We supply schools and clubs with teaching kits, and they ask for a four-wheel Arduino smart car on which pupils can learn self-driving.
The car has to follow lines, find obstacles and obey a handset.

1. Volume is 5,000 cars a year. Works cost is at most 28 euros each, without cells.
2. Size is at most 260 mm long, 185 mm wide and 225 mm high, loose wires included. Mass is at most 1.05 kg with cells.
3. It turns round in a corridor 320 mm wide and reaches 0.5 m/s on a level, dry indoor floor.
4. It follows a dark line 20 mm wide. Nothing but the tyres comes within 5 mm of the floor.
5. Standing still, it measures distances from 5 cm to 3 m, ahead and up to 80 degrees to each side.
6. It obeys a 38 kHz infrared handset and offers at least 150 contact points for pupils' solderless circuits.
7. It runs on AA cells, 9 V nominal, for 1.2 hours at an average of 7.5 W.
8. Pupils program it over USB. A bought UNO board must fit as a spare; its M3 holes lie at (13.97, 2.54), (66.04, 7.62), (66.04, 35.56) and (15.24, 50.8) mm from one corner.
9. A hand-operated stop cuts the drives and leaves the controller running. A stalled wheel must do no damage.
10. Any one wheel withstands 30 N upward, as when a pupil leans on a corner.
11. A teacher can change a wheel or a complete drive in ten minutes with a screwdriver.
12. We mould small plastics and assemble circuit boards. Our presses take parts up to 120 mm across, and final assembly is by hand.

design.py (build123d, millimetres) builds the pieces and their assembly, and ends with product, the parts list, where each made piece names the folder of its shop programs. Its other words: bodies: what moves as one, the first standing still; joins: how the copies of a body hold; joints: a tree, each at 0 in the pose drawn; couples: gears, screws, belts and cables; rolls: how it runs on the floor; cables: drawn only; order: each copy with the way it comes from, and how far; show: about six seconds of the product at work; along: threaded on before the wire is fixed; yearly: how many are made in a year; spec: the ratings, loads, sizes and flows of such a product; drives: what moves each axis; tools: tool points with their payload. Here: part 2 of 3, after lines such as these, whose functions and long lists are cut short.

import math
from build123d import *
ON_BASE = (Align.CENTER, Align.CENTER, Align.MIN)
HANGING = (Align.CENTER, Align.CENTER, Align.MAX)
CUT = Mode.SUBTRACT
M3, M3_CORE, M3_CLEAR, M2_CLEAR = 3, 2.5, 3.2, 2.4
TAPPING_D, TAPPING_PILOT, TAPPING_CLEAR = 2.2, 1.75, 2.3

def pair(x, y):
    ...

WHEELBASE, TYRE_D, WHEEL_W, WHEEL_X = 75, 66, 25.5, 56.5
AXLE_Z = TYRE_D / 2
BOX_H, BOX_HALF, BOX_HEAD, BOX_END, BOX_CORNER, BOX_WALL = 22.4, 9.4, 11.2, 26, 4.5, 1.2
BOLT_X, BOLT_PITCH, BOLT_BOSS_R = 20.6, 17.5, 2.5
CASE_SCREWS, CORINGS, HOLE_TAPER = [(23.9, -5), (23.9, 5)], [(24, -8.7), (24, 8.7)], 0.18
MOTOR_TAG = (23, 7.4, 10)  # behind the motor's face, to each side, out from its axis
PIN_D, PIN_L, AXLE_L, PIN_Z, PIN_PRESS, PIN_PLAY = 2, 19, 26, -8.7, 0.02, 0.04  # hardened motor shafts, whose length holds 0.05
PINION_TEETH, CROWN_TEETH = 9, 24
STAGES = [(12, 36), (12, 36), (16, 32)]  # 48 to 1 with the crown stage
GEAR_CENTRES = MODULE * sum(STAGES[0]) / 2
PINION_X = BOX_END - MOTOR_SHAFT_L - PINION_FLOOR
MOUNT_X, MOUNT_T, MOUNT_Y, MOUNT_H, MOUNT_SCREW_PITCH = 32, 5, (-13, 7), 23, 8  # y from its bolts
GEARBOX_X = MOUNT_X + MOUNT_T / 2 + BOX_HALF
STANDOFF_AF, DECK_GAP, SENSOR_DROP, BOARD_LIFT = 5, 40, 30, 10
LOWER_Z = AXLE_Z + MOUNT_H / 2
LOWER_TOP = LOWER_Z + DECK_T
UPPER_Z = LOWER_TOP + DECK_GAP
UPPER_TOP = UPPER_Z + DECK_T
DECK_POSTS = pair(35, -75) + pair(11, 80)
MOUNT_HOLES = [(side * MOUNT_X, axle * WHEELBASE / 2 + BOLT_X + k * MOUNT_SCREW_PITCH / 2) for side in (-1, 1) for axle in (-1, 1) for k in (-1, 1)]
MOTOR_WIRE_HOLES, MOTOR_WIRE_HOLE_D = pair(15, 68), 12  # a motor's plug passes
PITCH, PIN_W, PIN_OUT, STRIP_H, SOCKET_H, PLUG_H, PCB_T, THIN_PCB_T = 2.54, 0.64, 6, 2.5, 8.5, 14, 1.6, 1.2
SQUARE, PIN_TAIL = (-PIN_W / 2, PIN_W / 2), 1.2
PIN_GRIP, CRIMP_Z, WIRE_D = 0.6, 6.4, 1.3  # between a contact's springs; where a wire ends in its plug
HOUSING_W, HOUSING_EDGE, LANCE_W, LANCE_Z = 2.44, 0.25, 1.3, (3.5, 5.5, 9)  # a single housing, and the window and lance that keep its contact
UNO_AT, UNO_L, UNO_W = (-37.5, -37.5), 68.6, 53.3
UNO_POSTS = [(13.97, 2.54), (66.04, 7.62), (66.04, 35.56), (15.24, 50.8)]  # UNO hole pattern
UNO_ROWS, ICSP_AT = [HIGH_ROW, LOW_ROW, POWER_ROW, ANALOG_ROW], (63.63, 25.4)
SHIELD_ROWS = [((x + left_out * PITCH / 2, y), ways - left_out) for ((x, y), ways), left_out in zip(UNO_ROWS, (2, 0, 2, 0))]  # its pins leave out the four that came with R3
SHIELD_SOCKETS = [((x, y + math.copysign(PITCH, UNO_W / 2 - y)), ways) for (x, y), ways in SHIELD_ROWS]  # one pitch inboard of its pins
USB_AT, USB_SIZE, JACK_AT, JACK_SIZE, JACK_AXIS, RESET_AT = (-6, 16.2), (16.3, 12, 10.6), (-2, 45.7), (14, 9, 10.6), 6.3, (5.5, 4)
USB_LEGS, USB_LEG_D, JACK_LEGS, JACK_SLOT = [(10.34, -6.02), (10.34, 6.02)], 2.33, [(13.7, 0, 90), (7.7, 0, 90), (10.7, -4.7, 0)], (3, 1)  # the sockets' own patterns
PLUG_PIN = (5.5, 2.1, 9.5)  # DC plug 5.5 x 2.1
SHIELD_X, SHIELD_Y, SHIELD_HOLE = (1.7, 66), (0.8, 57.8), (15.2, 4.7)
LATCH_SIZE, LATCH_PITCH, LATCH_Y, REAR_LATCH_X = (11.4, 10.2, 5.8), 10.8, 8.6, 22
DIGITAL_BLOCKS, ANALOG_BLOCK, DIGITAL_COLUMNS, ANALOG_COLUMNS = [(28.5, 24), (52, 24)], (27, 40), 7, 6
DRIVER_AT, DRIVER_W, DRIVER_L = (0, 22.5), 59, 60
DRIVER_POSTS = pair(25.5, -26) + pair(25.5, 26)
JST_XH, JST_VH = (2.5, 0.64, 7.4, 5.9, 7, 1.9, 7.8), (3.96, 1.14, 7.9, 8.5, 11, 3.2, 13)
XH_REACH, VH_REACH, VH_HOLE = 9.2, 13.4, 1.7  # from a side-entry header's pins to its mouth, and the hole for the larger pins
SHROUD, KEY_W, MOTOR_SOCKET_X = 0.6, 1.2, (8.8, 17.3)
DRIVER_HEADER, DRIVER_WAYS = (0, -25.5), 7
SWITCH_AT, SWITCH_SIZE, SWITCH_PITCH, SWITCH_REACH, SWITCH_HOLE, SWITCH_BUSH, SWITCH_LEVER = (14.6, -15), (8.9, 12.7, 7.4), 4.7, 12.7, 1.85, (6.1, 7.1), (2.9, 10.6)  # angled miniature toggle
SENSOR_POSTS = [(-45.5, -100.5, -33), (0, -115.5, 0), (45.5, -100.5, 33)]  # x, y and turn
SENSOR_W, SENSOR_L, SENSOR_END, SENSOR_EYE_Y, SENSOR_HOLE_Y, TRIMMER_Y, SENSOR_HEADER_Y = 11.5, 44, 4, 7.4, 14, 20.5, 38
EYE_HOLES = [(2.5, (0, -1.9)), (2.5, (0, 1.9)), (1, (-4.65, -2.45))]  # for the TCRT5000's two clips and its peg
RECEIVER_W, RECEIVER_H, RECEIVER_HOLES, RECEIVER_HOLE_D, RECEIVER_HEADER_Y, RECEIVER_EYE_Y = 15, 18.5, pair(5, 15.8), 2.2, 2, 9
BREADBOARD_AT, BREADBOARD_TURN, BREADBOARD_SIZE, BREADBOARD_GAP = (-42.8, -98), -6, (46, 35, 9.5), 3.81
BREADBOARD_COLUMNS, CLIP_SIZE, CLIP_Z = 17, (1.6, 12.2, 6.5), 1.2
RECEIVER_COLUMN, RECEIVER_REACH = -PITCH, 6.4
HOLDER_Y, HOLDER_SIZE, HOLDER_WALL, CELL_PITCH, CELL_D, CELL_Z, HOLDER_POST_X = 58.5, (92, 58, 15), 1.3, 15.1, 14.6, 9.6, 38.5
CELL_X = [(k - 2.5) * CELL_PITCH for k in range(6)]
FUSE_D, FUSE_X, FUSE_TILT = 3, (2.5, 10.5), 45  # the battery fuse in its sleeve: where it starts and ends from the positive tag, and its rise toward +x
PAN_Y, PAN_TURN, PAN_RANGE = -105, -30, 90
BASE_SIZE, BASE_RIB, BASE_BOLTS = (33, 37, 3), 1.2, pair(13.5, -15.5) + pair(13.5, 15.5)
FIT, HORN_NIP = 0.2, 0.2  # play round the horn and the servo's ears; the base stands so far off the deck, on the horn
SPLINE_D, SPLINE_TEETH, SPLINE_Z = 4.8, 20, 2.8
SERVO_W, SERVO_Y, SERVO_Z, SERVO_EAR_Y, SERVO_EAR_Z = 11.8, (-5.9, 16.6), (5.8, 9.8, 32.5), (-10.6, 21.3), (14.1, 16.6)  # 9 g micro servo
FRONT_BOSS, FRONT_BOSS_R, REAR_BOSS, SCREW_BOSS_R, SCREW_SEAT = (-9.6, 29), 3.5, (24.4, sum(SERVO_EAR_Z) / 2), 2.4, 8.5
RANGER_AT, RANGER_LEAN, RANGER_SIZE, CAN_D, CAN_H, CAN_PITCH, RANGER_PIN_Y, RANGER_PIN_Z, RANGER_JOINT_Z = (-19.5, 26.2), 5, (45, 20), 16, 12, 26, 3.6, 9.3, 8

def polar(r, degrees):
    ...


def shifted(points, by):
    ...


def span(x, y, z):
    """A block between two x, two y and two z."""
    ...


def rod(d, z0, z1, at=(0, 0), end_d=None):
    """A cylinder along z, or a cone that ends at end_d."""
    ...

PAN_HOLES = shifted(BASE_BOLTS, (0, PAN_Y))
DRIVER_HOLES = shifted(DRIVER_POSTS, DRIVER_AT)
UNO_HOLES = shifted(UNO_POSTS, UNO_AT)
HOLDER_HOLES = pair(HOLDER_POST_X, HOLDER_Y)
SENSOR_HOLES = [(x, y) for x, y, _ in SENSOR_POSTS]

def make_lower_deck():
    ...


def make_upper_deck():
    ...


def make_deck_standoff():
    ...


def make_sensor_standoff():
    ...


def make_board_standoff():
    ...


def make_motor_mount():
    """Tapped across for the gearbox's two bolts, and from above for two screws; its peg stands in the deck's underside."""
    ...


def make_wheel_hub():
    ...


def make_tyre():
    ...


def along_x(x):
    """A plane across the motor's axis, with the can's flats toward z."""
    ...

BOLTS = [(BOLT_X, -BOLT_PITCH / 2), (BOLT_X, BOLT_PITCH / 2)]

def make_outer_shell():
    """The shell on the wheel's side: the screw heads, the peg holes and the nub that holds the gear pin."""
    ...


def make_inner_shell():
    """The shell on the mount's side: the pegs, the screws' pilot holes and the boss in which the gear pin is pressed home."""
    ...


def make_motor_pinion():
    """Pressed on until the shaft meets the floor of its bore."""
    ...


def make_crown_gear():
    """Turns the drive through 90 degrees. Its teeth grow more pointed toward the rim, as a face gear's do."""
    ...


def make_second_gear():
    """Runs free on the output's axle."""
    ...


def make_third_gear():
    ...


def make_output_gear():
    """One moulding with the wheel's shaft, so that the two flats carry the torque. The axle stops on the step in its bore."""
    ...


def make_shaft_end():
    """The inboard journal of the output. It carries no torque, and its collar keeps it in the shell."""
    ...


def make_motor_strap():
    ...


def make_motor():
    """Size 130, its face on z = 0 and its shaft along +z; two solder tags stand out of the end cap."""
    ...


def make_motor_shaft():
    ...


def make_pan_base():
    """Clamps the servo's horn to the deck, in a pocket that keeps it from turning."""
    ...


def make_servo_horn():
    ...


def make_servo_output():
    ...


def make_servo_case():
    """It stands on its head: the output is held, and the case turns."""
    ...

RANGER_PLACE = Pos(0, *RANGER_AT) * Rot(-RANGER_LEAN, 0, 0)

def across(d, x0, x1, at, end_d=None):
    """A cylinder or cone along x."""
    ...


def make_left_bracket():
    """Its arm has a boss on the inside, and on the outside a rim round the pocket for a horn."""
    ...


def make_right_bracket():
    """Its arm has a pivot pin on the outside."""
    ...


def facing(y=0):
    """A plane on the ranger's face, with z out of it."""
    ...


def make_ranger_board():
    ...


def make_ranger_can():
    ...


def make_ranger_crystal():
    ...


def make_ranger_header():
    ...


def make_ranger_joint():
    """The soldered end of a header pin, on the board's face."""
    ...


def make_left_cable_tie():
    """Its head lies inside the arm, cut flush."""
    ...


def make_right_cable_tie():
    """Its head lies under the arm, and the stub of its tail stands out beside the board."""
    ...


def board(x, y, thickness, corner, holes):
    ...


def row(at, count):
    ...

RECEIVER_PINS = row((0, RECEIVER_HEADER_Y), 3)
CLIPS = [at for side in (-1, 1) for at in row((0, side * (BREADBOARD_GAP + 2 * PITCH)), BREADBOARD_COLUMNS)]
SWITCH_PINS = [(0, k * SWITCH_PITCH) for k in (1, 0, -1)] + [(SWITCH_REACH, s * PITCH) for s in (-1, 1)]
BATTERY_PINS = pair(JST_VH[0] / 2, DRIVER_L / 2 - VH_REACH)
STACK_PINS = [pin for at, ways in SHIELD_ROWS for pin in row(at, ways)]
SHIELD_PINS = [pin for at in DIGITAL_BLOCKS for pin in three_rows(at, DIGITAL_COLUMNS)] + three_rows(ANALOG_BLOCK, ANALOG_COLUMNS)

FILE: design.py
def make_controller_board():
    with BuildPart() as part:
        add(board((0, UNO_L), (0, UNO_W), PCB_T, 1, [(M3_CLEAR, at) for at in UNO_POSTS] + [(USB_LEG_D, at) for at in shifted(USB_LEGS, USB_AT)]))
        with BuildSketch():
            with Locations(*[Pos(JACK_AT) * Pos(x, y) * Rot(0, 0, turn) for x, y, turn in JACK_LEGS]):
                SlotOverall(*JACK_SLOT)
        extrude(amount=PCB_T, mode=CUT)
    return part.part


def make_shield_board():
    return board(SHIELD_X, SHIELD_Y, PCB_T, 1, [(1, at) for at in STACK_PINS + SHIELD_PINS] + [(M3_CLEAR, SHIELD_HOLE)])


def make_driver_board():
    holes = [(M3_CLEAR, at) for at in DRIVER_POSTS] + [(SWITCH_HOLE, at) for at in shifted(SWITCH_PINS, SWITCH_AT)] + [(VH_HOLE, at) for at in BATTERY_PINS]
    return board((-DRIVER_W / 2, DRIVER_W / 2), (-DRIVER_L / 2, DRIVER_L / 2), PCB_T, 3, holes)


def make_line_sensor_board():
    holes = [(M3_CLEAR, (0, 0)), (M3_CLEAR, (0, SENSOR_HOLE_Y))] + [(d, (x, y + SENSOR_EYE_Y)) for d, (x, y) in EYE_HOLES]
    return board((-SENSOR_W / 2, SENSOR_W / 2), (-SENSOR_END, SENSOR_L - SENSOR_END), THIN_PCB_T, 1, holes)


def make_receiver_board():
    return board((-RECEIVER_W / 2, RECEIVER_W / 2), (0, RECEIVER_H), THIN_PCB_T, 0.5, [(RECEIVER_HOLE_D, at) for at in RECEIVER_HOLES] + [(1, at) for at in RECEIVER_PINS])


def socket_strip(ways):
    with BuildPart() as part:
        Box(ways * PITCH, PITCH, SOCKET_H, align=ON_BASE)
        with GridLocations(PITCH, 0, ways, 1):
            with Locations((0, 0, SOCKET_H)):
                Box(PIN_GRIP, PIN_GRIP, PIN_OUT, align=HANGING, mode=CUT)
    return part.part


def make_ten_way_socket():
    return socket_strip(10)


def make_long_socket():
    return socket_strip(8)


def make_short_socket():
    return socket_strip(6)


def header_strip(columns, rows):
    with BuildPart() as part:
        Box(columns * PITCH, rows * PITCH, STRIP_H, align=ON_BASE)
        with GridLocations(PITCH, PITCH, columns, rows):
            Box(PIN_W, PIN_W, STRIP_H, align=ON_BASE, mode=CUT)
    return part.part


def make_digital_header():
    return header_strip(DIGITAL_COLUMNS, 3)


def make_analog_header():
    return header_strip(ANALOG_COLUMNS, 3)


def make_header_pin():
    with BuildPart() as part:
        add(span(SQUARE, SQUARE, (-PCB_T - PIN_TAIL, STRIP_H + PIN_OUT)))
    return part.part


def make_long_pin_strip():
    return header_strip(8, 1)


def make_short_pin_strip():
    return header_strip(6, 1)


def make_shield_pin():
    """It hangs from the shield into the controller's socket, and its soldered tail stands above the board."""
    with BuildPart() as part:
        add(span(SQUARE, SQUARE, (-STRIP_H - PIN_OUT, PCB_T + PIN_TAIL)))
    return part.part


def make_driver_header():
    with BuildPart() as part:
        Box(DRIVER_WAYS * PITCH, PITCH, STRIP_H, align=ON_BASE)
        with GridLocations(PITCH, 0, DRIVER_WAYS, 1):
            Box(PIN_W, PIN_W, STRIP_H + PIN_OUT, align=ON_BASE)
    return part.part


def jumper_plug(ways):
    """A crimp housing of several ways, mouths on z = 0."""
    with BuildPart() as part:
        Box(ways * PITCH, PITCH - 0.04, PLUG_H, align=ON_BASE)
        with GridLocations(PITCH, PITCH, ways - 1, 2):
            Box(0.3, 0.5, PLUG_H, align=ON_BASE, mode=CUT)
        with GridLocations(PITCH, 0, ways, 1):
            Box(PIN_GRIP, PIN_GRIP, CRIMP_Z, align=ON_BASE, mode=CUT)
            add(rod(WIRE_D + 0.1, CRIMP_Z, PLUG_H), mode=CUT)
    return part.part


def single_housing():
    """The crimp housing of one wire, its mouth on z = 0; a lance in its -y side keeps the contact."""
    window, tip, root = LANCE_Z
    face = (-HOUSING_W / 2, HOUSING_EDGE - HOUSING_W / 2)
    with BuildPart() as part:
        Box(HOUSING_W, HOUSING_W, PLUG_H, align=ON_BASE)
        chamfer(part.edges().filter_by(Axis.Z), HOUSING_EDGE)
        add(span((-LANCE_W / 2, LANCE_W / 2), face, (window, root)), mode=CUT)
        add(span((-LANCE_W / 4, LANCE_W / 4), face, (tip, root)))
        Box(PIN_GRIP, PIN_GRIP, CRIMP_Z, align=ON_BASE, mode=CUT)
        add(rod(WIRE_D + 0.1, CRIMP_Z, PLUG_H), mode=CUT)
    return part.part


def make_single_plug():
    return single_housing()


def make_triple_plug():
    return jumper_plug(3)


def make_ranger_plug():
    return single_housing()


def make_driver_plug():
    return jumper_plug(6)


def make_breadboard_plug():
    return single_housing()


def make_jumper_pin():
    with BuildPart() as part:
        add(span(SQUARE, SQUARE, (-PIN_OUT, CRIMP_Z)))
    return part.part


def make_latched_socket():
    """Its mouth lies on x = 0 and faces -x; the latch is a tongue in its roof."""
    length, width, height = LATCH_SIZE
    with BuildPart() as part:
        add(span((0, length), (-width / 2, width / 2), (0, height)))
        add(span((0, length - 3), (1 - width / 2, width / 2 - 1), (0.9, height - 1.2)), mode=CUT)
        add([span((0, 3), (-2.6, 2.6), (1, height))] + [span((0, length - 3.5), (s * 1.8, s * 2.6), (1, height)) for s in (-1, 1)], mode=CUT)
        with GridLocations(0, PITCH, 1, 3):
            add(span((2.5, length - 1), (-PIN_W / 2, PIN_W / 2), (2.2, 2.2 + PIN_W)))
    return part.part


def make_usb_socket():
    """USB type B: its mouth lies on x = 0."""
    length, width, height = USB_SIZE
    with BuildPart() as part:
        add(span((0, length), (-width / 2, width / 2), (0, height)))
        with BuildSketch(Plane.YZ) as mouth:
            with Locations((0, height / 2)):
                Rectangle(8.45, 7.78)
            chamfer(mouth.vertices().group_by(Axis.Y)[-1], 1.4)
            with Locations((0, height / 2)):
                Rectangle(5.6, 3.2, mode=CUT)
        extrude(amount=8.9, mode=CUT)
    return part.part


def make_power_jack():
    length, width, height = JACK_SIZE
    outer, inner, depth = PLUG_PIN
    axis = Pos(0, 0, JACK_AXIS) * Rot(0, 90, 0)
    with BuildPart() as part:
        add([span((0, 3.5), (-width / 2, width / 2), (0, height)), span((0, length), (-width / 2, width / 2), (0, JACK_AXIS)), axis * rod(width - 1, 0, length)])
        add(axis * rod(outer, 0, depth), mode=CUT)
        add(axis * rod(inner, 1.5, depth))
    return part.part


BARREL_GRIP, BARREL_FLATS, BARREL_TAIL = (9.6, 20), (8.9, 4), (7, 4.6, 15)


def make_barrel_plug():
    """Its grip starts at z = 0, has eight flats behind a round neck, and ends in a ribbed strain relief."""
    outer, inner, depth = PLUG_PIN
    grip_d, grip_l = BARREL_GRIP
    start_d, end_d, tail_l = BARREL_TAIL
    with BuildPart() as part:
        add(rod(grip_d, 0, grip_l))
        chamfer(part.edges().filter_by(GeomType.CIRCLE), 1)
        with BuildSketch(Plane.XY.offset(BARREL_FLATS[1])):
            Circle(grip_d)
            RegularPolygon(BARREL_FLATS[0] / 2, 8, major_radius=False, rotation=22.5, mode=CUT)
        extrude(amount=grip_l, mode=CUT)
        add([rod(outer, 0, -depth), rod(start_d - 1.6, grip_l, grip_l + tail_l, end_d=end_d - 1.2)])
        add([rod(start_d + (end_d - start_d) * k / 5, grip_l + 2.6 * k, grip_l + 2.6 * k + 1.7) for k in range(6)])
        add(rod(inner, -depth, -1), mode=CUT)
    return part.part


def make_reset_button():
    with BuildPart() as part:
        Box(4.5, 4.5, 2.6, align=ON_BASE)
        Cylinder(1.4, 3.8, align=ON_BASE)
    return part.part


def make_power_switch():
    """Its three pins stand on x = 0; the lever points along +x, to the deck's edge."""
    length, width, height = SWITCH_SIZE
    front, axis = SWITCH_REACH, (0, height / 2)
    bush_end = front + SWITCH_BUSH[1]
    with BuildPart() as part:
        add([span((front - length, front), (-width / 2, width / 2), (0, height)), along_x(0) * rod(SWITCH_BUSH[0], front, bush_end, axis)])
        add(Pos(bush_end - 1, *axis) * Rot(0, 0, 12) * Rot(0, 90, 0) * rod(0.8 * SWITCH_LEVER[0], 0, SWITCH_LEVER[1] + 1, end_d=SWITCH_LEVER[0]))
        for k in (-1, 0, 1):
            across = (k * SWITCH_PITCH - 0.6, k * SWITCH_PITCH + 0.6)
            add([span((-0.4, 0.4), across, (0, axis[1] + 0.4)), span((0, front - length), across, (axis[1] - 0.4, axis[1] + 0.4))])
    return part.part


def keyed_socket(pitch, pin, width, thickness, depth, floor, _):
    """Its mouth faces +z, with a keyway toward -y."""
    with BuildPart() as part:
        Box(width, thickness, depth, align=ON_BASE)
        with Locations((0, 0, floor)):
            Box(width - 2 * SHROUD, thickness - 2 * SHROUD, depth, align=ON_BASE, mode=CUT)
            Box(KEY_W + FIT, thickness, depth, align=(Align.CENTER, Align.MAX, Align.MIN), mode=CUT)
            with GridLocations(pitch, 0, 2, 1):
                Box(pin, pin, (depth - floor) * 0.7, align=ON_BASE)
    return part.part


def keyed_plug(pitch, pin, width, thickness, depth, floor, length):
    """As it sits in its socket: sprung contacts grip the pins, and the wires end behind them."""
    crimp, grip = floor + (depth - floor) * 0.8, (pin + PIN_GRIP - PIN_W) / 2
    with BuildPart() as part:
        with Locations((0, 0, floor)):
            Box(width - 2 * SHROUD - FIT, thickness - 2 * SHROUD - FIT, length, align=ON_BASE)
            Box(KEY_W, thickness / 2, length, align=(Align.CENTER, Align.MAX, Align.MIN))
        with Locations((0, 0, floor + length)):
            Box(width, thickness, 0.8, align=HANGING)
        with GridLocations(pitch, 0, 2, 1):
            add([span((-grip, grip), (-grip, grip), (floor, crimp)), rod(WIRE_D + 0.1, crimp, floor + length)], mode=CUT)
    return part.part


def make_motor_socket():
    return keyed_socket(*JST_XH)


def make_motor_plug():
    return keyed_plug(*JST_XH)


def make_battery_socket():
    return keyed_socket(*JST_VH)


def make_battery_plug():
    return keyed_plug(*JST_VH)


def make_reflective_sensor():
    """TCRT5000: a lamp and a phototransistor, with a wall between them."""
    with BuildPart() as part:
        Box(10.2, 5.8, 5.2, align=ON_BASE)
        Box(1, 5.8, 7, align=ON_BASE)
        with GridLocations(4.6, 0, 2, 1):
            Cylinder(1.5, 6.9, align=ON_BASE)
        fillet(part.edges().filter_by(GeomType.CIRCLE).group_by(Axis.Z)[-1], 1.2)
        add([rod(d - FIT, 0.5, -d, at) for d, at in EYE_HOLES])
    return part.part


def make_trimmer():
    with BuildPart() as part:
        Box(7, 6.8, 4.8, align=ON_BASE)
        add([rod(3.2, 4.8, 4.3), span((-1.5, 1.5), (-0.3, 0.3), (3.6, 4.8))], mode=CUT)
    return part.part


def make_sensor_header():
    """Three angled pins that lie along +y."""
    with BuildPart() as part:
        Box(3 * PITCH, STRIP_H, PITCH, align=ON_BASE)
        with Locations((0, 0, PITCH / 2)):
            with GridLocations(PITCH, 0, 3, 1):
                add(span((-PIN_W / 2, PIN_W / 2), (0, STRIP_H / 2 + PIN_OUT), (-PIN_W / 2, PIN_W / 2)))
    return part.part


def make_receiver_header():
    return header_strip(3, 1)


def make_receiver_pin():
    """Bent, so that it reaches out from the board and down into the breadboard."""
    with BuildPart() as part:
        add(span(SQUARE, SQUARE, (-THIN_PCB_T - PIN_TAIL, RECEIVER_REACH)))
        add(span(SQUARE, (-RECEIVER_HEADER_Y - PIN_OUT, PIN_W / 2), (RECEIVER_REACH - PIN_W / 2, RECEIVER_REACH + PIN_W / 2)))
    return part.part


def make_infrared_receiver():
    """38 kHz, in a tin screen, straight out from the upright board on its three legs, so that its lens looks up."""
    with BuildPart() as part:
        add(span((-3.2, 3.2), (-1.6, 2.2), (4, 11.2)))
        add(span((-2.4, 2.4), (1.6, 2.2), (5, 10.2)), mode=CUT)
        with Locations((0, 1, 7.6)):
            Sphere(2.1, rotation=(90, 0, 0))
        with BuildSketch(Plane.XZ.offset(-2.9)):  # the screen's two straps cross over the lens
            with Locations((0, 7.6)):
                for turn in (-45, 45):
                    Rectangle(7.4, 0.6, rotation=turn)
        extrude(amount=1.5)
        with GridLocations(PITCH, 0, 3, 1):
            Box(0.5, 0.5, 4, align=ON_BASE)
    return part.part


def make_breadboard():
    """170 points; an adhesive pad holds it."""
    length, width, height = BREADBOARD_SIZE
    with BuildPart() as part:
        Box(length, width, height, align=ON_BASE)
        add([rod(2.6, 0, height - 3, at) for at in ((0, -width / 2), (-length / 2, 0))])
        add([rod(2.8, 0, height - 2.8, at) for at in ((0, width / 2), (length / 2, 0))], mode=CUT)
        with BuildSketch(Plane.XY.offset(height)):
            SlotOverall(length - 14, 2.6)
            with Locations(*pair(length / 2 - 3.5, 0)):
                Circle(1.2)
        extrude(amount=-2.5, mode=CUT)
        with BuildSketch(Plane.XY.offset(height)):
            with Locations(*CLIPS):
                with GridLocations(0, PITCH, 1, 5):
                    Rectangle(1.1, 1.1)
        extrude(amount=-2.5, mode=CUT)
        with Locations(*[(*at, CLIP_Z) for at in CLIPS]):
            Box(*CLIP_SIZE, align=ON_BASE, mode=CUT)
    return part.part


def make_breadboard_clip():
    """Joins the five holes of a column, and grips the pins between its two leaves."""
    with BuildPart() as part:
        Box(*CLIP_SIZE, align=ON_BASE)
        with Locations((0, 0, 0.5)):
            Box(PIN_GRIP, *CLIP_SIZE[1:], align=ON_BASE, mode=CUT)
    return part.part


# ---------------------------------------------------------------- battery holder


def make_battery_holder():
    width, length, height = HOLDER_SIZE
    inner, floor = length - 2 * HOLDER_WALL, CELL_Z - CELL_D / 2
    with BuildPart() as part:
        Box(width, length, height, align=ON_BASE)
        fillet(part.faces().sort_by(Axis.Z)[-1].edges().filter_by(Axis.Y), 3.5)
        with BuildSketch(Plane.XZ):  # a cradle for each cell
            with Locations(*[(x, floor) for x in CELL_X]):
                RectangleRounded(CELL_D, 2 * height, 5.5, align=(Align.CENTER, Align.MIN))
        extrude(amount=inner / 2, both=True, mode=CUT)
        with BuildSketch(Plane.YZ):  # the dividers are low but for their ends
            Polygon((-inner / 2, height), (9 - inner / 2, 5.5), (inner / 2 - 9, 5.5), (inner / 2, height), align=None)
        extrude(amount=CELL_X[-1], both=True, mode=CUT)
        add(span((-width, width), (-8, 8), (height - 5.5, height)), mode=CUT)
        add([Plane.XZ * rod(2.4, -length, length, (x, CELL_Z)) for x in CELL_X], mode=CUT)
        add([solid for at in pair(HOLDER_POST_X, 0) for solid in (rod(M3_CLEAR, 0, floor, at), rod(M3, floor - 1.86, floor, at, 6.72), rod(6.72, floor, floor + 2, at))], mode=CUT)
    return part.part


def make_cell_contact():
    """A brass eyelet, riveted through the end wall."""
    with BuildPart() as part:
        add([rod(5.4, 0, 0.6), rod(2.4, 0, -HOLDER_WALL), rod(3.6, -HOLDER_WALL, -HOLDER_WALL - 0.3)])
        Cylinder(0.9, 10, mode=CUT)
    return part.part


def make_battery_fuse():
    """An axial fuse in a sleeve; its bent lead lies flat on the holder's positive tag."""
    start, half = FUSE_X[0], (-0.3, 0.3)
    with BuildPart() as part:
        add([across(FUSE_D, *FUSE_X, (FUSE_D / 2, 0)), span((-1.5, start - 0.2), (0, 0.6), half), span((start - 0.5, start + 0.1), (0, FUSE_D / 2 + 0.3), half)])
    return part.part


def make_cell_spring():
    """A conical spring at its free length, riveted through the end wall; a cell presses it down to about 5."""
    coils = [(4.4 - 0.45 * k, 0.35 + 1.8 * k) for k in range(6)]
    with BuildPart() as part:
        for r, z in coils:
            with Locations((0, 0, z)):
                Torus(r, 0.35)
        with BuildSketch(Plane.XZ):
            Polygon((0, 0), (coils[0][0] + 0.1, 0), (coils[-1][0] + 0.1, coils[-1][1]), (coils[-1][0] - 0.2, coils[-1][1]), (coils[0][0] - 0.3, 0.5), (0, 0.5), align=None)
        extrude(amount=0.2, both=True)
        add([rod(2.4, 0.5, -HOLDER_WALL), rod(3.6, -HOLDER_WALL, -HOLDER_WALL - 0.3)])
    return part.part


# ---------------------------------------------------------------- standard parts


def cross_recess(top, width):
    return [span((-width / 2, width / 2), (-width / 9, width / 9), (top - width / 2, top)), span((-width / 9, width / 9), (-width / 2, width / 2), (top - width / 2, top))]


def pan_screw(d, length, head_d, head_h, point=0):
    with BuildPart() as part:
        with BuildSketch(Plane.XZ):
            with BuildLine():
                tip = (0.2, point) if point else (0.38 * d, 0.12 * d)
                Polyline((0.28 * head_d, head_h), (0, head_h), (0, -length), (tip[0], -length), (d / 2, tip[1] - length), (d / 2, 0), (head_d / 2, 0), (head_d / 2, 0.42 * head_h))
                RadiusArc((0.28 * head_d, head_h), (head_d / 2, 0.42 * head_h), 0.3 * head_d)
            make_face()
        revolve(axis=Axis.Z)
        add(cross_recess(head_h, 0.53 * head_d), mode=CUT)
    return part.part


def make_m3_screw(length):
    return pan_screw(M3, length, 5.6, 2.4)


def make_m2_screw(length):
    return pan_screw(2, length, 4, 1.6)


def make_tapping_screw(length):
    return pan_screw(TAPPING_D, length, 4.2, 1.8, 1.76)


def make_holder_screw():
    with BuildPart() as part:
        add([rod(6.72, 0, -1.86, end_d=M3), rod(M3, 0, -6)])
        with BuildSketch():
            RegularPolygon(1, 6, major_radius=False)
        extrude(amount=-1.2, mode=CUT)
    return part.part


def make_nut(d, flats, hexagon, height):
    """With a nylon insert in its collar."""
    with BuildPart() as part:
        with BuildSketch():
            RegularPolygon(flats / 2, 6, major_radius=False)
        extrude(amount=hexagon)
        add(rod(0.95 * flats, hexagon, height, end_d=0.8 * flats))
        add(rod(d, 0, height), mode=CUT)
    return part.part


def make_pin(length):
    with BuildPart() as part:
        Cylinder(PIN_D / 2, length, align=ON_BASE)
        chamfer(part.edges().filter_by(GeomType.CIRCLE), 0.2)
    return part.part


# ---------------------------------------------------------------- places

FLIP = Rot(180, 0, 0)
CORNERS = {"front right": (-1, -1), "rear right": (-1, 1), "front left": (1, -1), "rear left": (1, 1)}
DRIVES = [Plane((side * GEARBOX_X, axle * WHEELBASE / 2, AXLE_Z), x_dir=(0, 1, 0), z_dir=(side, 0, 0)).location for side, axle in CORNERS.values()]
WHEELS = [drive * Pos(0, 0, WHEEL_X - GEARBOX_X) * Rot(0, 0, 90 - 90 * side) for drive, (side, _) in zip(DRIVES, CORNERS.values())]
MOTOR_PLACE = Plane((BOX_END, 0, 0), x_dir=(0, 1, 0), z_dir=(-1, 0, 0)).location
UNO = Pos(*UNO_AT, UPPER_TOP + BOARD_LIFT)
ON_UNO = UNO * Pos(0, 0, PCB_T)
SHIELD = ON_UNO * Pos(0, 0, SOCKET_H + STRIP_H)
ON_SHIELD = SHIELD * Pos(0, 0, PCB_T)
DRIVER = Pos(*DRIVER_AT, LOWER_TOP + BOARD_LIFT)
ON_DRIVER = DRIVER * Pos(0, 0, PCB_T)
at_rear_edge = lambda x, series: ON_DRIVER * Pos(x, DRIVER_L / 2 - series[4], series[3] / 2) * Rot(-90, 0, 0)
MOTOR_SOCKETS = [at_rear_edge(side * MOTOR_SOCKET_X[axle > 0], JST_XH) for side, axle in CORNERS.values()]
BATTERY_SOCKET = at_rear_edge(0, JST_VH)
SENSORS = [Pos(x, y, LOWER_Z - SENSOR_DROP) * Rot(0, 0, turn) * Rot(0, 180, 0) for x, y, turn in SENSOR_POSTS]
ON_SENSORS = [sensor * Pos(0, 0, THIN_PCB_T) for sensor in SENSORS]
HOLDER = Pos(0, HOLDER_Y, UPPER_TOP + BOARD_LIFT)
CELL_ENDS = [[HOLDER * Pos(x, end * (HOLDER_SIZE[1] / 2 - HOLDER_WALL), CELL_Z) * Rot(90 * end, 0, 0) for k, x in enumerate(CELL_X) for end in [way * (-1) ** k]] for way in (1, -1)]
FUSE = HOLDER * Pos(CELL_X[0], HOLDER_SIZE[1] / 2 + 0.3, CELL_Z) * Rot(0, -FUSE_TILT, 0)
FUSE_END = FUSE * Pos(FUSE_X[1], FUSE_D / 2, 0) * Rot(0, 90, 0)
BREADBOARD = Pos(*BREADBOARD_AT, UPPER_TOP) * Rot(0, 0, BREADBOARD_TURN)
ON_BREADBOARD = BREADBOARD * Pos(RECEIVER_COLUMN, 0, BREADBOARD_SIZE[2])
RECEIVER = ON_BREADBOARD * Pos(0, RECEIVER_REACH + THIN_PCB_T - BREADBOARD_GAP - 4 * PITCH, 0) * Rot(90, 0, 0)
PAN = Pos(0, PAN_Y, UPPER_TOP)
HEAD = PAN * Rot(0, 0, PAN_TURN)
RANGER = HEAD * RANGER_PLACE
LATCHES = [(SHIELD_X[0], LATCH_Y + k * LATCH_PITCH, 0) for k in range(5)] + [(REAR_LATCH_X, SHIELD_Y[1], -90)]


def on_pins(block, columns, column, line=0, turn=90):
    """Where a plug sits on one of the shield's three-row headers: signal in front, 5 V in the middle, ground behind."""
    return ON_SHIELD * Pos(block[0] + (column - (columns - 1) / 2) * PITCH, block[1] + line * PITCH, STRIP_H) * Rot(0, 0, turn)


LINE_PLUGS = [on_pins(DIGITAL_BLOCKS[0], DIGITAL_COLUMNS, column) for column in (3, 4, 5)]
SERVO_PLUG = on_pins(DIGITAL_BLOCKS[1], DIGITAL_COLUMNS, 6)
RECEIVER_PLUG = on_pins(ANALOG_BLOCK, ANALOG_COLUMNS, 2)
ECHO_PLUG = on_pins(ANALOG_BLOCK, ANALOG_COLUMNS, 5)
TRIGGER_PLUG = on_pins(ANALOG_BLOCK, ANALOG_COLUMNS, 4, -1)
DRIVER_PLUGS = [on_pins(DIGITAL_BLOCKS[1], DIGITAL_COLUMNS, 2.5, -1, 0), ON_DRIVER * Pos(*DRIVER_HEADER, STRIP_H) * Pos(-PITCH / 2, 0, 0)]
GROUND_PLUGS = [on_pins(DIGITAL_BLOCKS[1], DIGITAL_COLUMNS, 5, 1), ON_DRIVER * Pos(*row(DRIVER_HEADER, DRIVER_WAYS)[-1], STRIP_H)]
SENSOR_PLUGS = [sensor * Pos(0, SENSOR_HEADER_Y + STRIP_H / 2, PITCH / 2) * Rot(-90, 0, 0) for sensor in ON_SENSORS]
RANGER_HEADER = RANGER * Pos(0, RANGER_PIN_Y, RANGER_PIN_Z)
RANGER_PLUGS = [RANGER_HEADER * Pos(at) for at in row((0, 0), 4)]
BREADBOARD_PLUGS = [ON_BREADBOARD * Pos(at) for at in row((0, -BREADBOARD_GAP), 3)]
JACK = ON_UNO * Pos(*JACK_AT, 0)
BARREL = JACK * Pos(0, 0, JACK_AXIS) * Rot(0, -90, 0)

if __name__ == "__main__":
    short_screw, deck_screw, motor_bolt = make_m3_screw(6), make_m3_screw(10), make_m3_screw(25)
    tapping_screw, pan_bolt = make_tapping_screw(16), make_m2_screw(12)
    m2_nut = make_nut(2, 4, 1.6, 2.2)
    each = lambda piece, places: [place * piece for place in places]
    level = lambda points, z, turn=Rot(): [Pos(x, y, z) * turn for x, y in points]
    in_drives = lambda *places: [drive * place for drive in DRIVES for place in places]
    on = lambda base, points, z=0: [base * Pos(x, y, z) for x, y in points]
    strips = lambda base, rows, ways, z=0: on(base, [at for at, count in rows if count == ways], z)
    assembly = Compound(children=[
        Pos(0, 0, LOWER_Z) * make_lower_deck(),  # Lower deck-1
        Pos(0, 0, UPPER_Z) * make_upper_deck(),  # Upper deck-1
        *each(make_deck_standoff(), level(DECK_POSTS, LOWER_TOP)),  # Deck standoff
        *each(make_sensor_standoff(), level(SENSOR_HOLES, LOWER_Z - SENSOR_DROP)),  # Sensor standoff
        *each(make_board_standoff(), level(DRIVER_HOLES, LOWER_TOP) + level(UNO_HOLES + HOLDER_HOLES, UPPER_TOP)),  # Board standoff
        *each(deck_screw, level(DECK_POSTS, LOWER_Z, FLIP) + level(DECK_POSTS, UPPER_TOP)),  # Deck screw
        *each(deck_screw, level(DRIVER_HOLES, LOWER_Z, FLIP) + level(UNO_HOLES + HOLDER_HOLES, UPPER_Z, FLIP) + level(SENSOR_HOLES, LOWER_TOP)),  # Standoff screw
        *each(deck_screw, level(MOUNT_HOLES, LOWER_TOP)),  # Mount screw
        *each(make_motor_mount(), [Pos(side * MOUNT_X, axle * WHEELBASE / 2 + BOLT_X, AXLE_Z) for side, axle in CORNERS.values()]),  # Motor mount
        *each(motor_bolt, in_drives(*level(BOLTS, BOX_HALF))),  # Motor bolt
        *each(make_outer_shell(), DRIVES),  # Outer gearbox shell
        *each(make_inner_shell(), DRIVES),  # Inner gearbox shell
        *each(tapping_screw, in_drives(*level(CASE_SCREWS, BOX_HALF))),  # Case screw
        *each(make_motor(), in_drives(MOTOR_PLACE)),  # Motor
        *each(make_motor_shaft(), in_drives(MOTOR_PLACE)),  # Motor shaft
        *each(make_motor_strap(), DRIVES),  # Motor strap
        *each(make_motor_pinion(), in_drives(along_x(PINION_X).location)),  # Motor pinion
        *each(make_pin(PIN_L), in_drives(Pos(GEAR_CENTRES, 0, PIN_Z))),  # Gear pin
        *each(make_crown_gear(), in_drives(Pos(GEAR_CENTRES, 0, 0))),  # Crown gear
        *each(make_second_gear(), DRIVES),  # Second gear
        *each(make_third_gear(), in_drives(Pos(GEAR_CENTRES, 0, 0))),  # Third gear
        *each(make_output_gear(), DRIVES),  # Output gear
        *each(make_pin(AXLE_L), in_drives(Pos(0, 0, -AXLE_L / 2))),  # Output axle
        *each(make_shaft_end(), DRIVES),  # Shaft end
        *each(make_wheel_hub(), WHEELS),  # Wheel hub
        *each(make_tyre(), [wheel * Pos(0, 0, WHEEL_W / 2) for wheel in WHEELS]),  # Tyre
        DRIVER * make_driver_board(),  # Driver board-1

        *each(make_motor_socket(), MOTOR_SOCKETS),  # Motor socket
        *each(make_motor_plug(), MOTOR_SOCKETS),  # Motor plug
        BATTERY_SOCKET * make_battery_socket(),  # Battery socket-1
        BATTERY_SOCKET * make_battery_plug(),  # Battery plug-1
        ON_DRIVER * Pos(*DRIVER_HEADER, 0) * make_driver_header(),  # Driver header-1
        ON_DRIVER * Pos(*SWITCH_AT, 0) * make_power_switch(),  # Power switch-1
        *each(make_line_sensor_board(), SENSORS),  # Line sensor board
        *each(make_reflective_sensor(), [sensor * Pos(0, SENSOR_EYE_Y, 0) for sensor in ON_SENSORS]),  # Reflective sensor
        *each(make_trimmer(), [sensor * Pos(0, TRIMMER_Y, 0) for sensor in ON_SENSORS]),  # Trimmer
        *each(make_sensor_header(), [sensor * Pos(0, SENSOR_HEADER_Y, 0) for sensor in ON_SENSORS]),  # Sensor header
        UNO * make_controller_board(),  # Controller board-1
        ON_UNO * Pos(*USB_AT, 0) * make_usb_socket(),  # USB socket-1
        JACK * make_power_jack(),  # Power jack-1
        ON_UNO * Pos(*RESET_AT, 0) * make_reset_button(),  # Reset button-1
        *each(make_ten_way_socket(), strips(ON_UNO, UNO_ROWS, 10)),  # Ten-way socket
        *each(make_long_socket(), strips(ON_UNO, UNO_ROWS, 8) + strips(ON_SHIELD, SHIELD_SOCKETS, 8)),  # Long socket
        *each(make_short_socket(), strips(ON_UNO, UNO_ROWS, 6) + strips(ON_SHIELD, SHIELD_SOCKETS, 6)),  # Short socket
        *each(short_screw, on(ON_DRIVER, DRIVER_POSTS) + on(ON_UNO, UNO_POSTS) + ON_SENSORS),  # Board screw
        SHIELD * make_shield_board(),  # Shield board-1
        *each(make_long_pin_strip(), strips(SHIELD, SHIELD_ROWS, 8, -STRIP_H)),  # Long pin strip
        *each(make_short_pin_strip(), strips(SHIELD, SHIELD_ROWS, 6, -STRIP_H)),  # Short pin strip
        *each(make_shield_pin(), on(SHIELD, STACK_PINS)),  # Shield pin
        *each(make_digital_header(), on(ON_SHIELD, DIGITAL_BLOCKS)),  # Digital header
        ON_SHIELD * Pos(*ANALOG_BLOCK, 0) * make_analog_header(),  # Analog header-1
        *each(make_header_pin(), on(ON_SHIELD, SHIELD_PINS)),  # Header pin
        *each(make_latched_socket(), [ON_SHIELD * Pos(x, y, 0) * Rot(0, 0, turn) for x, y, turn in LATCHES]),  # Latched socket
        HOLDER * make_battery_holder(),  # Battery holder-1
        *each(make_cell_contact(), CELL_ENDS[0]),  # Cell contact
        *each(make_cell_spring(), CELL_ENDS[1]),  # Cell spring
        FUSE * make_battery_fuse(),  # Battery fuse-1
        *each(make_holder_screw(), on(HOLDER, pair(HOLDER_POST_X, 0), CELL_Z - CELL_D / 2)),  # Holder screw
        BARREL * make_barrel_plug(),  # Barrel plug-1
        BREADBOARD * make_breadboard(),  # Breadboard-1
        *each(make_breadboard_clip(), on(BREADBOARD, CLIPS, CLIP_Z)),  # Breadboard clip
        RECEIVER * make_receiver_board(),  # Receiver board-1
        RECEIVER * Pos(0, RECEIVER_HEADER_Y, THIN_PCB_T) * make_receiver_header(),  # Receiver header-1
        *each(make_receiver_pin(), on(RECEIVER, RECEIVER_PINS, THIN_PCB_T)),  # Receiver pin
        RECEIVER * Pos(0, RECEIVER_EYE_Y, THIN_PCB_T) * make_infrared_receiver(),  # Infrared receiver-1
        PAN * Pos(0, 0, HORN_NIP) * make_pan_base(),  # Pan base-1
        *each(pan_bolt, on(PAN, BASE_BOLTS, HORN_NIP + BASE_SIZE[2])),  # Pan bolt
        *each(m2_nut, level(PAN_HOLES, UPPER_Z, FLIP)),  # Pan nut
        PAN * make_servo_horn(),  # Servo horn-1
        PAN * Pos(0, 0, SPLINE_Z - 1) * FLIP * make_m2_screw(5),  # Horn screw-1
        PAN * make_servo_output(),  # Servo output-1
        HEAD * make_servo_case(),  # Servo case-1
        HEAD * make_left_bracket(),  # Left bracket-1
        HEAD * make_right_bracket(),  # Right bracket-1
        *each(tapping_screw, [HEAD * Pos(SCREW_SEAT, *at) * Rot(0, 90, 0) for at in (FRONT_BOSS, REAR_BOSS)]),  # Bracket screw
        RANGER * make_ranger_board(),  # Ranger board-1
        *each(make_ranger_can(), on(RANGER * facing().location, pair(CAN_PITCH / 2, 0))),  # Ranger transducer
        RANGER * facing().location * Pos(0, -7.3, 0) * make_ranger_crystal(),  # Ranger crystal-1
        RANGER_HEADER * make_ranger_header(),  # Ranger header-1
        *each(make_ranger_joint(), on(RANGER * facing().location, row((0, RANGER_JOINT_Z), 4))),  # Ranger solder joint
        RANGER * make_left_cable_tie(),  # Left cable tie-1
        RANGER * make_right_cable_tie(),  # Right cable tie-1
        *each(make_triple_plug(), LINE_PLUGS + [SERVO_PLUG, RECEIVER_PLUG, ECHO_PLUG] + SENSOR_PLUGS),  # Triple plug
        *each(make_single_plug(), [TRIGGER_PLUG] + GROUND_PLUGS),  # Single plug
        *each(make_driver_plug(), DRIVER_PLUGS),  # Driver plug
        *each(make_ranger_plug(), RANGER_PLUGS),  # Ranger plug
        *each(make_breadboard_plug(), BREADBOARD_PLUGS),  # Breadboard plug
        *each(make_jumper_pin(), BREADBOARD_PLUGS),  # Jumper pin
    ])

# ---------------------------------------------------------------- wiring


def xyz(vector):
    return [round(v, 2) for v in vector]


def lead(colour, *stations):
    """A wire through (body, point, direction); where no direction is given it heads from its last point to its next."""
    points = [Vector(station[1]) for station in stations]
    ways = [Vector(s[2]) if len(s) > 2 else (points[k + 1] - points[k]).normalized() + (points[k] - points[k - 1]).normalized() for k, s in enumerate(stations)]
    return {"d": WIRE_D, "finish": f"{colour} plastic", "through": [[s[0], xyz(p), xyz(w.normalized())] for s, p, w in zip(stations, points, ways)]}


def tail(plug, ways, way, sense=1, body="frame"):
    """A wire's way out of (1) or into (-1) one way of a jumper plug, between its crimp and the housing's end."""
    places = [plug * Pos((way - (ways - 1) / 2) * PITCH, 0, z) for z in (CRIMP_Z, PLUG_H)[::sense]]
    return [(body, at.position, at.z_axis.direction * sense) for at in places]


def ribbon(colours, starts, path, ends):
    """Wires side by side along path: x, y, z, the ribbon's twist from +x toward +y, and the body if it isn't the frame."""
    beside = lambda k, twist: Vector(*polar((k - (len(colours) - 1) / 2) * (WIRE_D + 0.05), twist))
    return [lead(colour, *start, *[((p[4:] or ["frame"])[0], Vector(p[:3]) + beside(k, p[3])) for p in path], *end) for k, (colour, start, end) in enumerate(zip(colours, starts, ends))]


def keyed_tail(socket, series, pole, sense=-1):
    """A wire's way into (-1) or out of (1) a keyed plug; the red wire lies at +x."""
    pitch, _, _, _, depth, floor, length = series
    places = [socket * Pos(pole * pitch / 2, 0, z) for z in (floor + (depth - floor) * 0.8, floor + length)[::sense]]
    return [("frame", at.position, at.z_axis.direction * sense) for at in places]


def motor_lead(drive, socket, side, axle, pole):
    """From a solder tag, along the deck's underside and up to the motor's own plug."""
    behind, aside, out = MOTOR_TAG
    tag = (drive * Pos(BOX_END + behind, pole * aside, -out)).position
    x, y = side * (MOTOR_WIRE_HOLES[1][0] + 2.2 * axle) + pole, MOTOR_WIRE_HOLES[1][1] + 1.6 * axle
    under = [(side * 26, tag.Y + 4, tag.Z), (x + side * 2, 40, 36 + 2 * side * pole), (x, y - 7, 36)] if axle < 0 else [(side * 24, tag.Y - 2, tag.Z), (x, y + 6, 36)]
    over = [(x, y, LOWER_Z - 1), (x, y, LOWER_TOP + 5), ((x + socket.position.X + pole) / 2, y - 3, socket.position.Z - 1.5)]
    return lead("red" if pole > 0 else "black", ("frame", tag, (-side, 0, 0)), *[("frame", p) for p in under + over], *keyed_tail(socket, JST_XH, pole))


def on_frame(*points):
    return [("frame", p) for p in points]


def barrel_tail(aside, above, sense):
    """A wire's way out of (1) or into (-1) the barrel plug, whose two tags each take the holder's wire and the driver's."""
    return "frame", (BARREL * Pos(0, 0, BARREL_GRIP[1] + BARREL_TAIL[2])).position + Vector(0, aside, above) * WIRE_D / 2, (-sense, 0, 0)


def holder_tag(x):
    return "frame", (HOLDER * Pos(x, HOLDER_SIZE[1] / 2 + 0.3, CELL_Z)).position, (-math.copysign(1, x), 0.8, 0)


def cell_link(k):
    """The bare wire, outside an end wall, that puts a cell in series with the next."""
    end = -(-1) ** k
    ends = [(HOLDER * Pos(x, end * (HOLDER_SIZE[1] / 2 + 0.5), CELL_Z)).position for x in CELL_X[k:k + 2]]
    return {"d": 0.6, "finish": "nickel", "through": [["frame", xyz(at), [1, 0, 0]] for at in ends]}


LINE_RUNS = [
    (("#a8457e", "light grey", "white"), [(-10, -21, 144, 0), (-11, -35, 138, 0), (-9, -48, 122, 0), (-7, -59, 105, 0), (-5, -65, 92, 0), (-4, -60, 72, 0), (-4, -46, 52, 0), (-4, -45, 40, 0), (-8, -44, 18, -15)]),
    (("orange", "yellow", "#12a884"), [(-7, -18, 146, 0), (-7, -30, 144, 0), (-6, -43, 131, 0), (-4, -54, 113, 0), (-3, -60, 92, 0), (-1, -55, 72, 0), (0, -41, 52, 0), (0, -41, 40, 0), (0, -48, 16, 0)]),
    (("dark red", "red", "brown"), [(-3, -18, 147, 0), (-1, -30, 145, 0), (0, -41, 136, 0), (1, -48, 119, 0), (0, -55, 92, 0), (3, -53, 72, 0), (4, -45, 52, 0), (4, -45, 40, 0), (8, -44, 18, 15)]),
]
RANGER_RUN = [(-5, -1, 151, 20), (-5, -14, 172, 0), (-5, -27, 187, 0), (-6, -43, 197, 0), (-6, -61, 200, 0), (-7, -82, 195, 0), (-7, -103, 185, -15), (-7, -116, 171, -30, "head"), (-7, -118, 158, -30, "head")]
RECEIVER_RUN = [(-14, -1, 147, 45), (-25, -12, 163, 20), (-41, -27, 181, 0), (-46, -45, 179, 0), (-51, -72, 164, 0), (-52, -88, 151, 0), (-47, -97, 138, 0)]
DRIVER_RUN = [(12, -21, 146, 0), (10, -35, 147, 0), (11, -49, 138, 0), (12, -59, 124, 0), (11, -65, 109, 0), (6, -64, 94, 0), (6, -58, 84, 0), (8, -44, 80, 0), (3, -22, 84, 0), (0, -9, 85, 0)]
# The servo lead's slack hangs in a loop beside the shield
SERVO_RUN = [(26, -9, 143, 45), (33, -1, 139, 45), (39, 3, 121, 20), (40, -6, 108, 0), (37, -16, 119, 0), (32, -20, 136, 0), (26, -30, 143, 0), (20, -51, 139, 0), (16, -67, 132, 0)]
SERVO_EXITS = [[("head", (HEAD * Pos((k - 1) * WIRE_D, SERVO_Y[1], SERVO_Z[2] - 3)).position, (HEAD * Rot(90, 0, 0)).z_axis.direction)] for k in range(3)]

# Rails:  9 V from six AA cells, through the 2.5 A fuse on the holder's positive tag, to the barrel plug, in which a second pair of wires is soldered for the driver; 0.9 A under way, 1.6 A in a skid turn.
#         Motors: that pair, by a keyed plug to the driver's 5 A fuse, its switch, which is the stop button, and a reverse-polarity transistor; then a resettable fuse for each side,
#         which holds 1.1 A against the 0.5 to 0.7 A that a side takes in a turn. The switched 9 V also feeds the bridges' 5 V logic regulator.
#         5 V, 2 A from the controller's step-down converter, behind its diode and 1.1 A fuse: through the shield to the servo (0.65 A stalled), the ranger, the receiver and the line sensors.
# Loads:  each motor on a bridge of its own (1.2 A, 3.2 A peak), the right two on U2 (enable D6, inputs D8 and D7), the left two on U1 (enable D5, inputs D4 and D3), by the rainbow ribbon, whose white wire is ground;
#         pulse width holds them to 6 V. Servo D2; line sensors D12, D11, D10; ranger trigger A4 and echo A5; infrared receiver A2, through the breadboard.
cables = [
    *ribbon(("black", "#8a7350", "red", "orange"), [tail(ECHO_PLUG, 3, 2), tail(ECHO_PLUG, 3, 0), tail(TRIGGER_PLUG, 1, 0), tail(ECHO_PLUG, 3, 1)], RANGER_RUN, [tail(plug, 1, 0, -1, "head") for plug in RANGER_PLUGS]),
    *ribbon(("#12a884", "yellow", "orange"), [tail(RECEIVER_PLUG, 3, k) for k in range(3)], RECEIVER_RUN, [tail(BREADBOARD_PLUGS[k], 1, 0, -1) for k in (2, 0, 1)]),
    *[wire for (colours, run), start, end in zip(LINE_RUNS, LINE_PLUGS, SENSOR_PLUGS) for wire in ribbon(colours, [tail(start, 3, k) for k in range(3)], run, [tail(end, 3, 2 - k, -1) for k in range(3)])],
    *ribbon(("#8a7350", "red", "orange", "yellow", "#12a884", "#1e6ad0", "white"), [tail(DRIVER_PLUGS[0], 6, k) for k in range(6)] + [tail(GROUND_PLUGS[0], 1, 0)], DRIVER_RUN,
            [tail(DRIVER_PLUGS[1], 6, k, -1) for k in range(6)] + [tail(GROUND_PLUGS[1], 1, 0, -1)]),
    *ribbon(("orange", "red", "brown"), [tail(SERVO_PLUG, 3, k) for k in range(3)], SERVO_RUN, SERVO_EXITS),
    *[motor_lead(drive, socket, side, axle, pole) for drive, socket, (side, axle) in zip(DRIVES, MOTOR_SOCKETS, CORNERS.values()) for pole in (-1, 1)],
    *[cell_link(k) for k in range(len(CELL_X) - 1)],
    lead("red", ("frame", FUSE_END.position, FUSE_END.z_axis.direction), *on_frame((-30, 74, 127), (-42, 48, 133), (-58, 25, 131), (-73, 14, 126), (-82, 9.5, 119)), barrel_tail(-1, 1, -1)),
    lead("black", holder_tag(CELL_X[-1]), *on_frame((10, 90, 113), (-11, 91, 116), (-19, 85, 124), (-31, 56, 129), (-52, 33, 128), (-71, 18, 125), (-79, 12.5, 119)), barrel_tail(1, 1, -1)),
    lead("red", barrel_tail(-1, -1, 1), *on_frame((-81, 14, 108), (-68, 30, 102), (-54, 51, 87), (-36, 67, 79), (-9, 75, 73), (1, 71, 67)), *keyed_tail(BATTERY_SOCKET, JST_VH, 1)),
    lead("black", barrel_tail(1, -1, 1), *on_frame((-79, 15, 110), (-67, 33, 103), (-53, 54, 87), (-35, 65, 77), (-11, 72, 71), (-3, 68, 66)), *keyed_tail(BATTERY_SOCKET, JST_VH, -1)),
]

# ---------------------------------------------------------------- the product


def copies(name, *numbers):
    return [f"{name}-{n}" for n in numbers]


def first(name, count, start=1):
    return copies(name, *range(start, start + count))


def put(names, way=None, travel=20, **more):
    return {"put": [names] if isinstance(names, str) else names, **({"from": xyz(way), "travel": travel} if way else {}), **more}


def made(folder, material, finish, **more):
    return {"folder": folder, "material": material, "finish": finish, **more}


def bought(name, finish, grams, **more):
    return {"bought": name, "finish": finish, "grams": grams, **more}


def toward(place, axis):
    """An axis of a place, as a direction of the car."""
    return tuple((place * Pos(axis)).position - place.position)


UP, DOWN, LEFT, RIGHT, FRONT, REAR = (0, 0, 1), (0, 0, -1), (1, 0, 0), (-1, 0, 0), (0, -1, 0), (0, 1, 0)
MOTOR_NAME = "brushed DC motor size 130 with knurled shaft, 6 V 9600 rpm, 0.15 A free, 1.2 A stalled"
SERVO_NAME = "SG90 micro servo 5 V 0.18 N m with potentiometer"
RANGER_NAME = "HC-SR04 ultrasonic ranger 5 V 15 mA"
HOLDER_NAME = "battery holder for 6 x AA, 9 V 2 Ah"
HEADER_NAME = "three-row pin header, 2.54 mm"
ANGLE_HEADER_NAME = "long angle pin header 1 x 3, 2.54 mm"
BREADBOARD_NAME = "solderless breadboard, 170 points, with adhesive pad"
STRIP_NAME = "single-row pin header, 2.54 mm"
MALE_PLUG_NAME = "male jumper plug 1-way, 2.54 mm"
SHAFT_NAME = "hardened and ground motor shaft {} h6 x {} +-0.05, 52 HRC"
STANDOFF_NAME = f"brass hexagon standoff M3 x {{}}, female both ends, {STANDOFF_AF} across flats"
TIE_NAME = "cable tie 2.5 x 100"
BLACK, YELLOW, WHITE = "black plastic", "#f5dc1e plastic", "white plastic"

bodies, joints, couples, drives, joins, order = {"frame": ["Lower deck-1"]}, [], [], [], [], []
for n, (corner, (side, axle)) in enumerate(CORNERS.items(), 1):
    drive, out, inward = DRIVES[n - 1], (side, 0, 0), (-side, 0, 0)
    own = lambda *names: [f"{name}-{n}" for name in names]
    two = lambda name: copies(name, 2 * n - 1, 2 * n)
    train = [("wheel", own("Output gear", "Output axle", "Shaft end", "Wheel hub", "Tyre"), 0, LEFT), ("third gear", own("Third gear"), GEAR_CENTRES, LEFT),
             ("second gear", own("Second gear"), 0, LEFT), ("crown gear", own("Crown gear"), GEAR_CENTRES, LEFT), ("rotor", own("Motor pinion", "Motor shaft"), BOX_END, REAR)]
    for name, members, x, axis in train:
        bodies[f"{corner} {name}"] = members
        joints.append({"name": f"{corner} {name}", "type": "hinge", "on": "frame", "moves": f"{corner} {name}", "at": xyz((drive * Pos(x, 0, 0)).position), "axis": axis})
    ratios = [-wheel / pinion for pinion, wheel in STAGES[::-1]] + [side * CROWN_TEETH / PINION_TEETH]
    for slow, fast, ratio in zip(train, train[1:], ratios):
        couples.append({"follows": f"{corner} {fast[0]}", "drive": f"{corner} {slow[0]}", "ratio": ratio, "between": [fast[1][0], slow[1][0]]})
    drives.append({"joint": f"{corner} wheel", "by": own("Motor", "Motor shaft"), "rated": 0.03, "peak": 0.08, "speed": 1200, "brake": False})
    joins += [own(a, b) + [how] for a, b, how in (("Motor pinion", "Motor shaft", "press"), ("Output gear", "Output axle", "press"), ("Shaft end", "Output axle", "press"),
              ("Gear pin", "Inner gearbox shell", "press"), ("Wheel hub", "Output gear", "press"), ("Motor strap", "Outer gearbox shell", "snap"), ("Motor strap", "Inner gearbox shell", "snap"))]
    joins.append(own("Tyre", "Wheel hub") + ["clamp"])
    order += [
        {"group": f"{corner} output", "steps": [put(own("Shaft end")), put(own("Output axle"), out), put(own("Second gear"), out, 30)]},
        {"group": f"{corner} motor", "steps": [put(own("Motor", "Motor shaft")), put(own("Motor pinion"), FRONT)]},
        {"group": f"{corner} gearmotor", "steps": [  # teeth, pins and journals get silicone grease before the shell is closed
            put(own("Inner gearbox shell")), put(own("Gear pin"), out), put([f"@{corner} output"], out, 35), put(own("Crown gear"), out, 30), put(own("Third gear"), out), put(own("Output gear"), out),
            put(own("Outer gearbox shell"), out, 25), put(two("Case screw"), out), put([f"@{corner} motor"], REAR, 25), put(own("Motor strap"), REAR, 30),
            put(own("Motor mount"), inward), put(two("Motor bolt"), out, 35)]},
        {"group": f"{corner} wheel", "steps": [put(own("Wheel hub")), put(own("Tyre"), inward, 30)]},
    ]

bodies["head"] = ["Servo case-1", "Left bracket-1", "Right bracket-1", "Ranger board-1", "Ranger crystal-1", "Ranger header-1", "Left cable tie-1", "Right cable tie-1"] + first("Ranger plug", 4) + first("Bracket screw", 2) + first("Ranger transducer", 2) + first("Ranger solder joint", 4)
joints.append({"name": "pan", "type": "hinge", "on": "frame", "moves": "head", "at": [0, PAN_Y, UPPER_TOP + SERVO_Z[0]], "axis": UP, "range": [-PAN_RANGE - PAN_TURN, PAN_RANGE - PAN_TURN]})
drives.append({"joint": "pan", "by": ["Servo output-1", "Servo case-1"], "rated": 0.06, "peak": 0.18, "speed": 500, "brake": False})

UNO_SOCKETS, SHIELD_LEGS = ["Ten-way socket-1", *first("Long socket", 2), "Short socket-1"], first("Shield pin", len(STACK_PINS))
SOLDERED = {
    "Driver board-1": ["Driver header-1", "Power switch-1", "Battery socket-1"] + first("Motor socket", 4),
    "Controller board-1": ["USB socket-1", "Power jack-1", "Reset button-1"] + UNO_SOCKETS,
    "Shield board-1": first("Long socket", 2, 3) + first("Short socket", 2, 2) + first("Header pin", len(SHIELD_PINS)) + first("Latched socket", 6),
    "Receiver board-1": ["Infrared receiver-1"] + first("Receiver pin", 3),
    **{f"Line sensor board-{n}": [f"{name}-{n}" for name in ("Reflective sensor", "Trimmer", "Sensor header")] for n in (1, 2, 3)},
}
STRIPS = {"Shield board-1": first("Digital header", 2) + ["Analog header-1"], "Receiver board-1": ["Receiver header-1"]}  # they come on their pins
SHIELD_PLUGS = [*zip(first("Triple plug", 6), LINE_PLUGS + [SERVO_PLUG, RECEIVER_PLUG, ECHO_PLUG], [3] * 6), ("Single plug-1", TRIGGER_PLUG, 1), ("Single plug-2", GROUND_PLUGS[0], 1), ("Driver plug-1", DRIVER_PLUGS[0], 6)]


def number_of(places, point):
    """Which of these places lies nearest the point, counted from 1."""
    return 1 + min(range(len(places)), key=lambda k: (places[k].position - point.position).length)


PIN_PLACES, CLIP_PLACES = [ON_SHIELD * Pos(at) for at in SHIELD_PINS], [BREADBOARD * Pos(at) for at in CLIPS]
PLUGGED = [
    *[(name, f"Header pin-{number_of(PIN_PLACES, place * Pos(at))}") for name, place, ways in SHIELD_PLUGS for at in row((0, 0), ways)],
    *[(f"{pin}-{k}", f"Breadboard clip-{number_of(CLIP_PLACES, plug)}") for pin in ("Jumper pin", "Receiver pin") for k, plug in enumerate(BREADBOARD_PLUGS, 1)],
    *zip(first("Triple plug", 3, 7), first("Sensor header", 3)),
    *zip(SHIELD_LEGS, [socket for socket, (_, ways) in zip(UNO_SOCKETS, SHIELD_ROWS) for _ in range(ways)]),
    *zip(first("Motor plug", 4), first("Motor socket", 4)), ("Battery plug-1", "Battery socket-1"),
    ("Driver plug-2", "Driver header-1"), ("Single plug-3", "Driver header-1"), *[(plug, "Ranger header-1") for plug in first("Ranger plug", 4)], ("Barrel plug-1", "Power jack-1"),
]
joins += [[part, pcb, "solder"] for pcb, parts in SOLDERED.items() for part in parts] + [[pin, "Shield board-1", "solder"] for pin in SHIELD_LEGS]
joins += [[plug, socket, "press"] for plug, socket in PLUGGED]  # sprung contacts hold them, and they pull off by hand
joins += [["Breadboard-1", "Upper deck-1", "glue"]]  # by its own adhesive pad
joins += [["Battery fuse-1", "Cell contact-1", "solder"]]
joins += [[f"{hand} cable tie-1", other, "tie"] for hand in ("Left", "Right") for other in ("Ranger board-1", f"{hand} bracket-1")]


def soldered(group, pcb, place, *more):
    return {"group": group, "steps": [put(pcb), put(SOLDERED[pcb] + STRIPS.get(pcb, []), toward(place, UP)), *more]}


HEAD_LEFT, HEAD_RIGHT, RANGER_OUT = toward(HEAD, LEFT), toward(HEAD, RIGHT), toward(RANGER, FRONT)
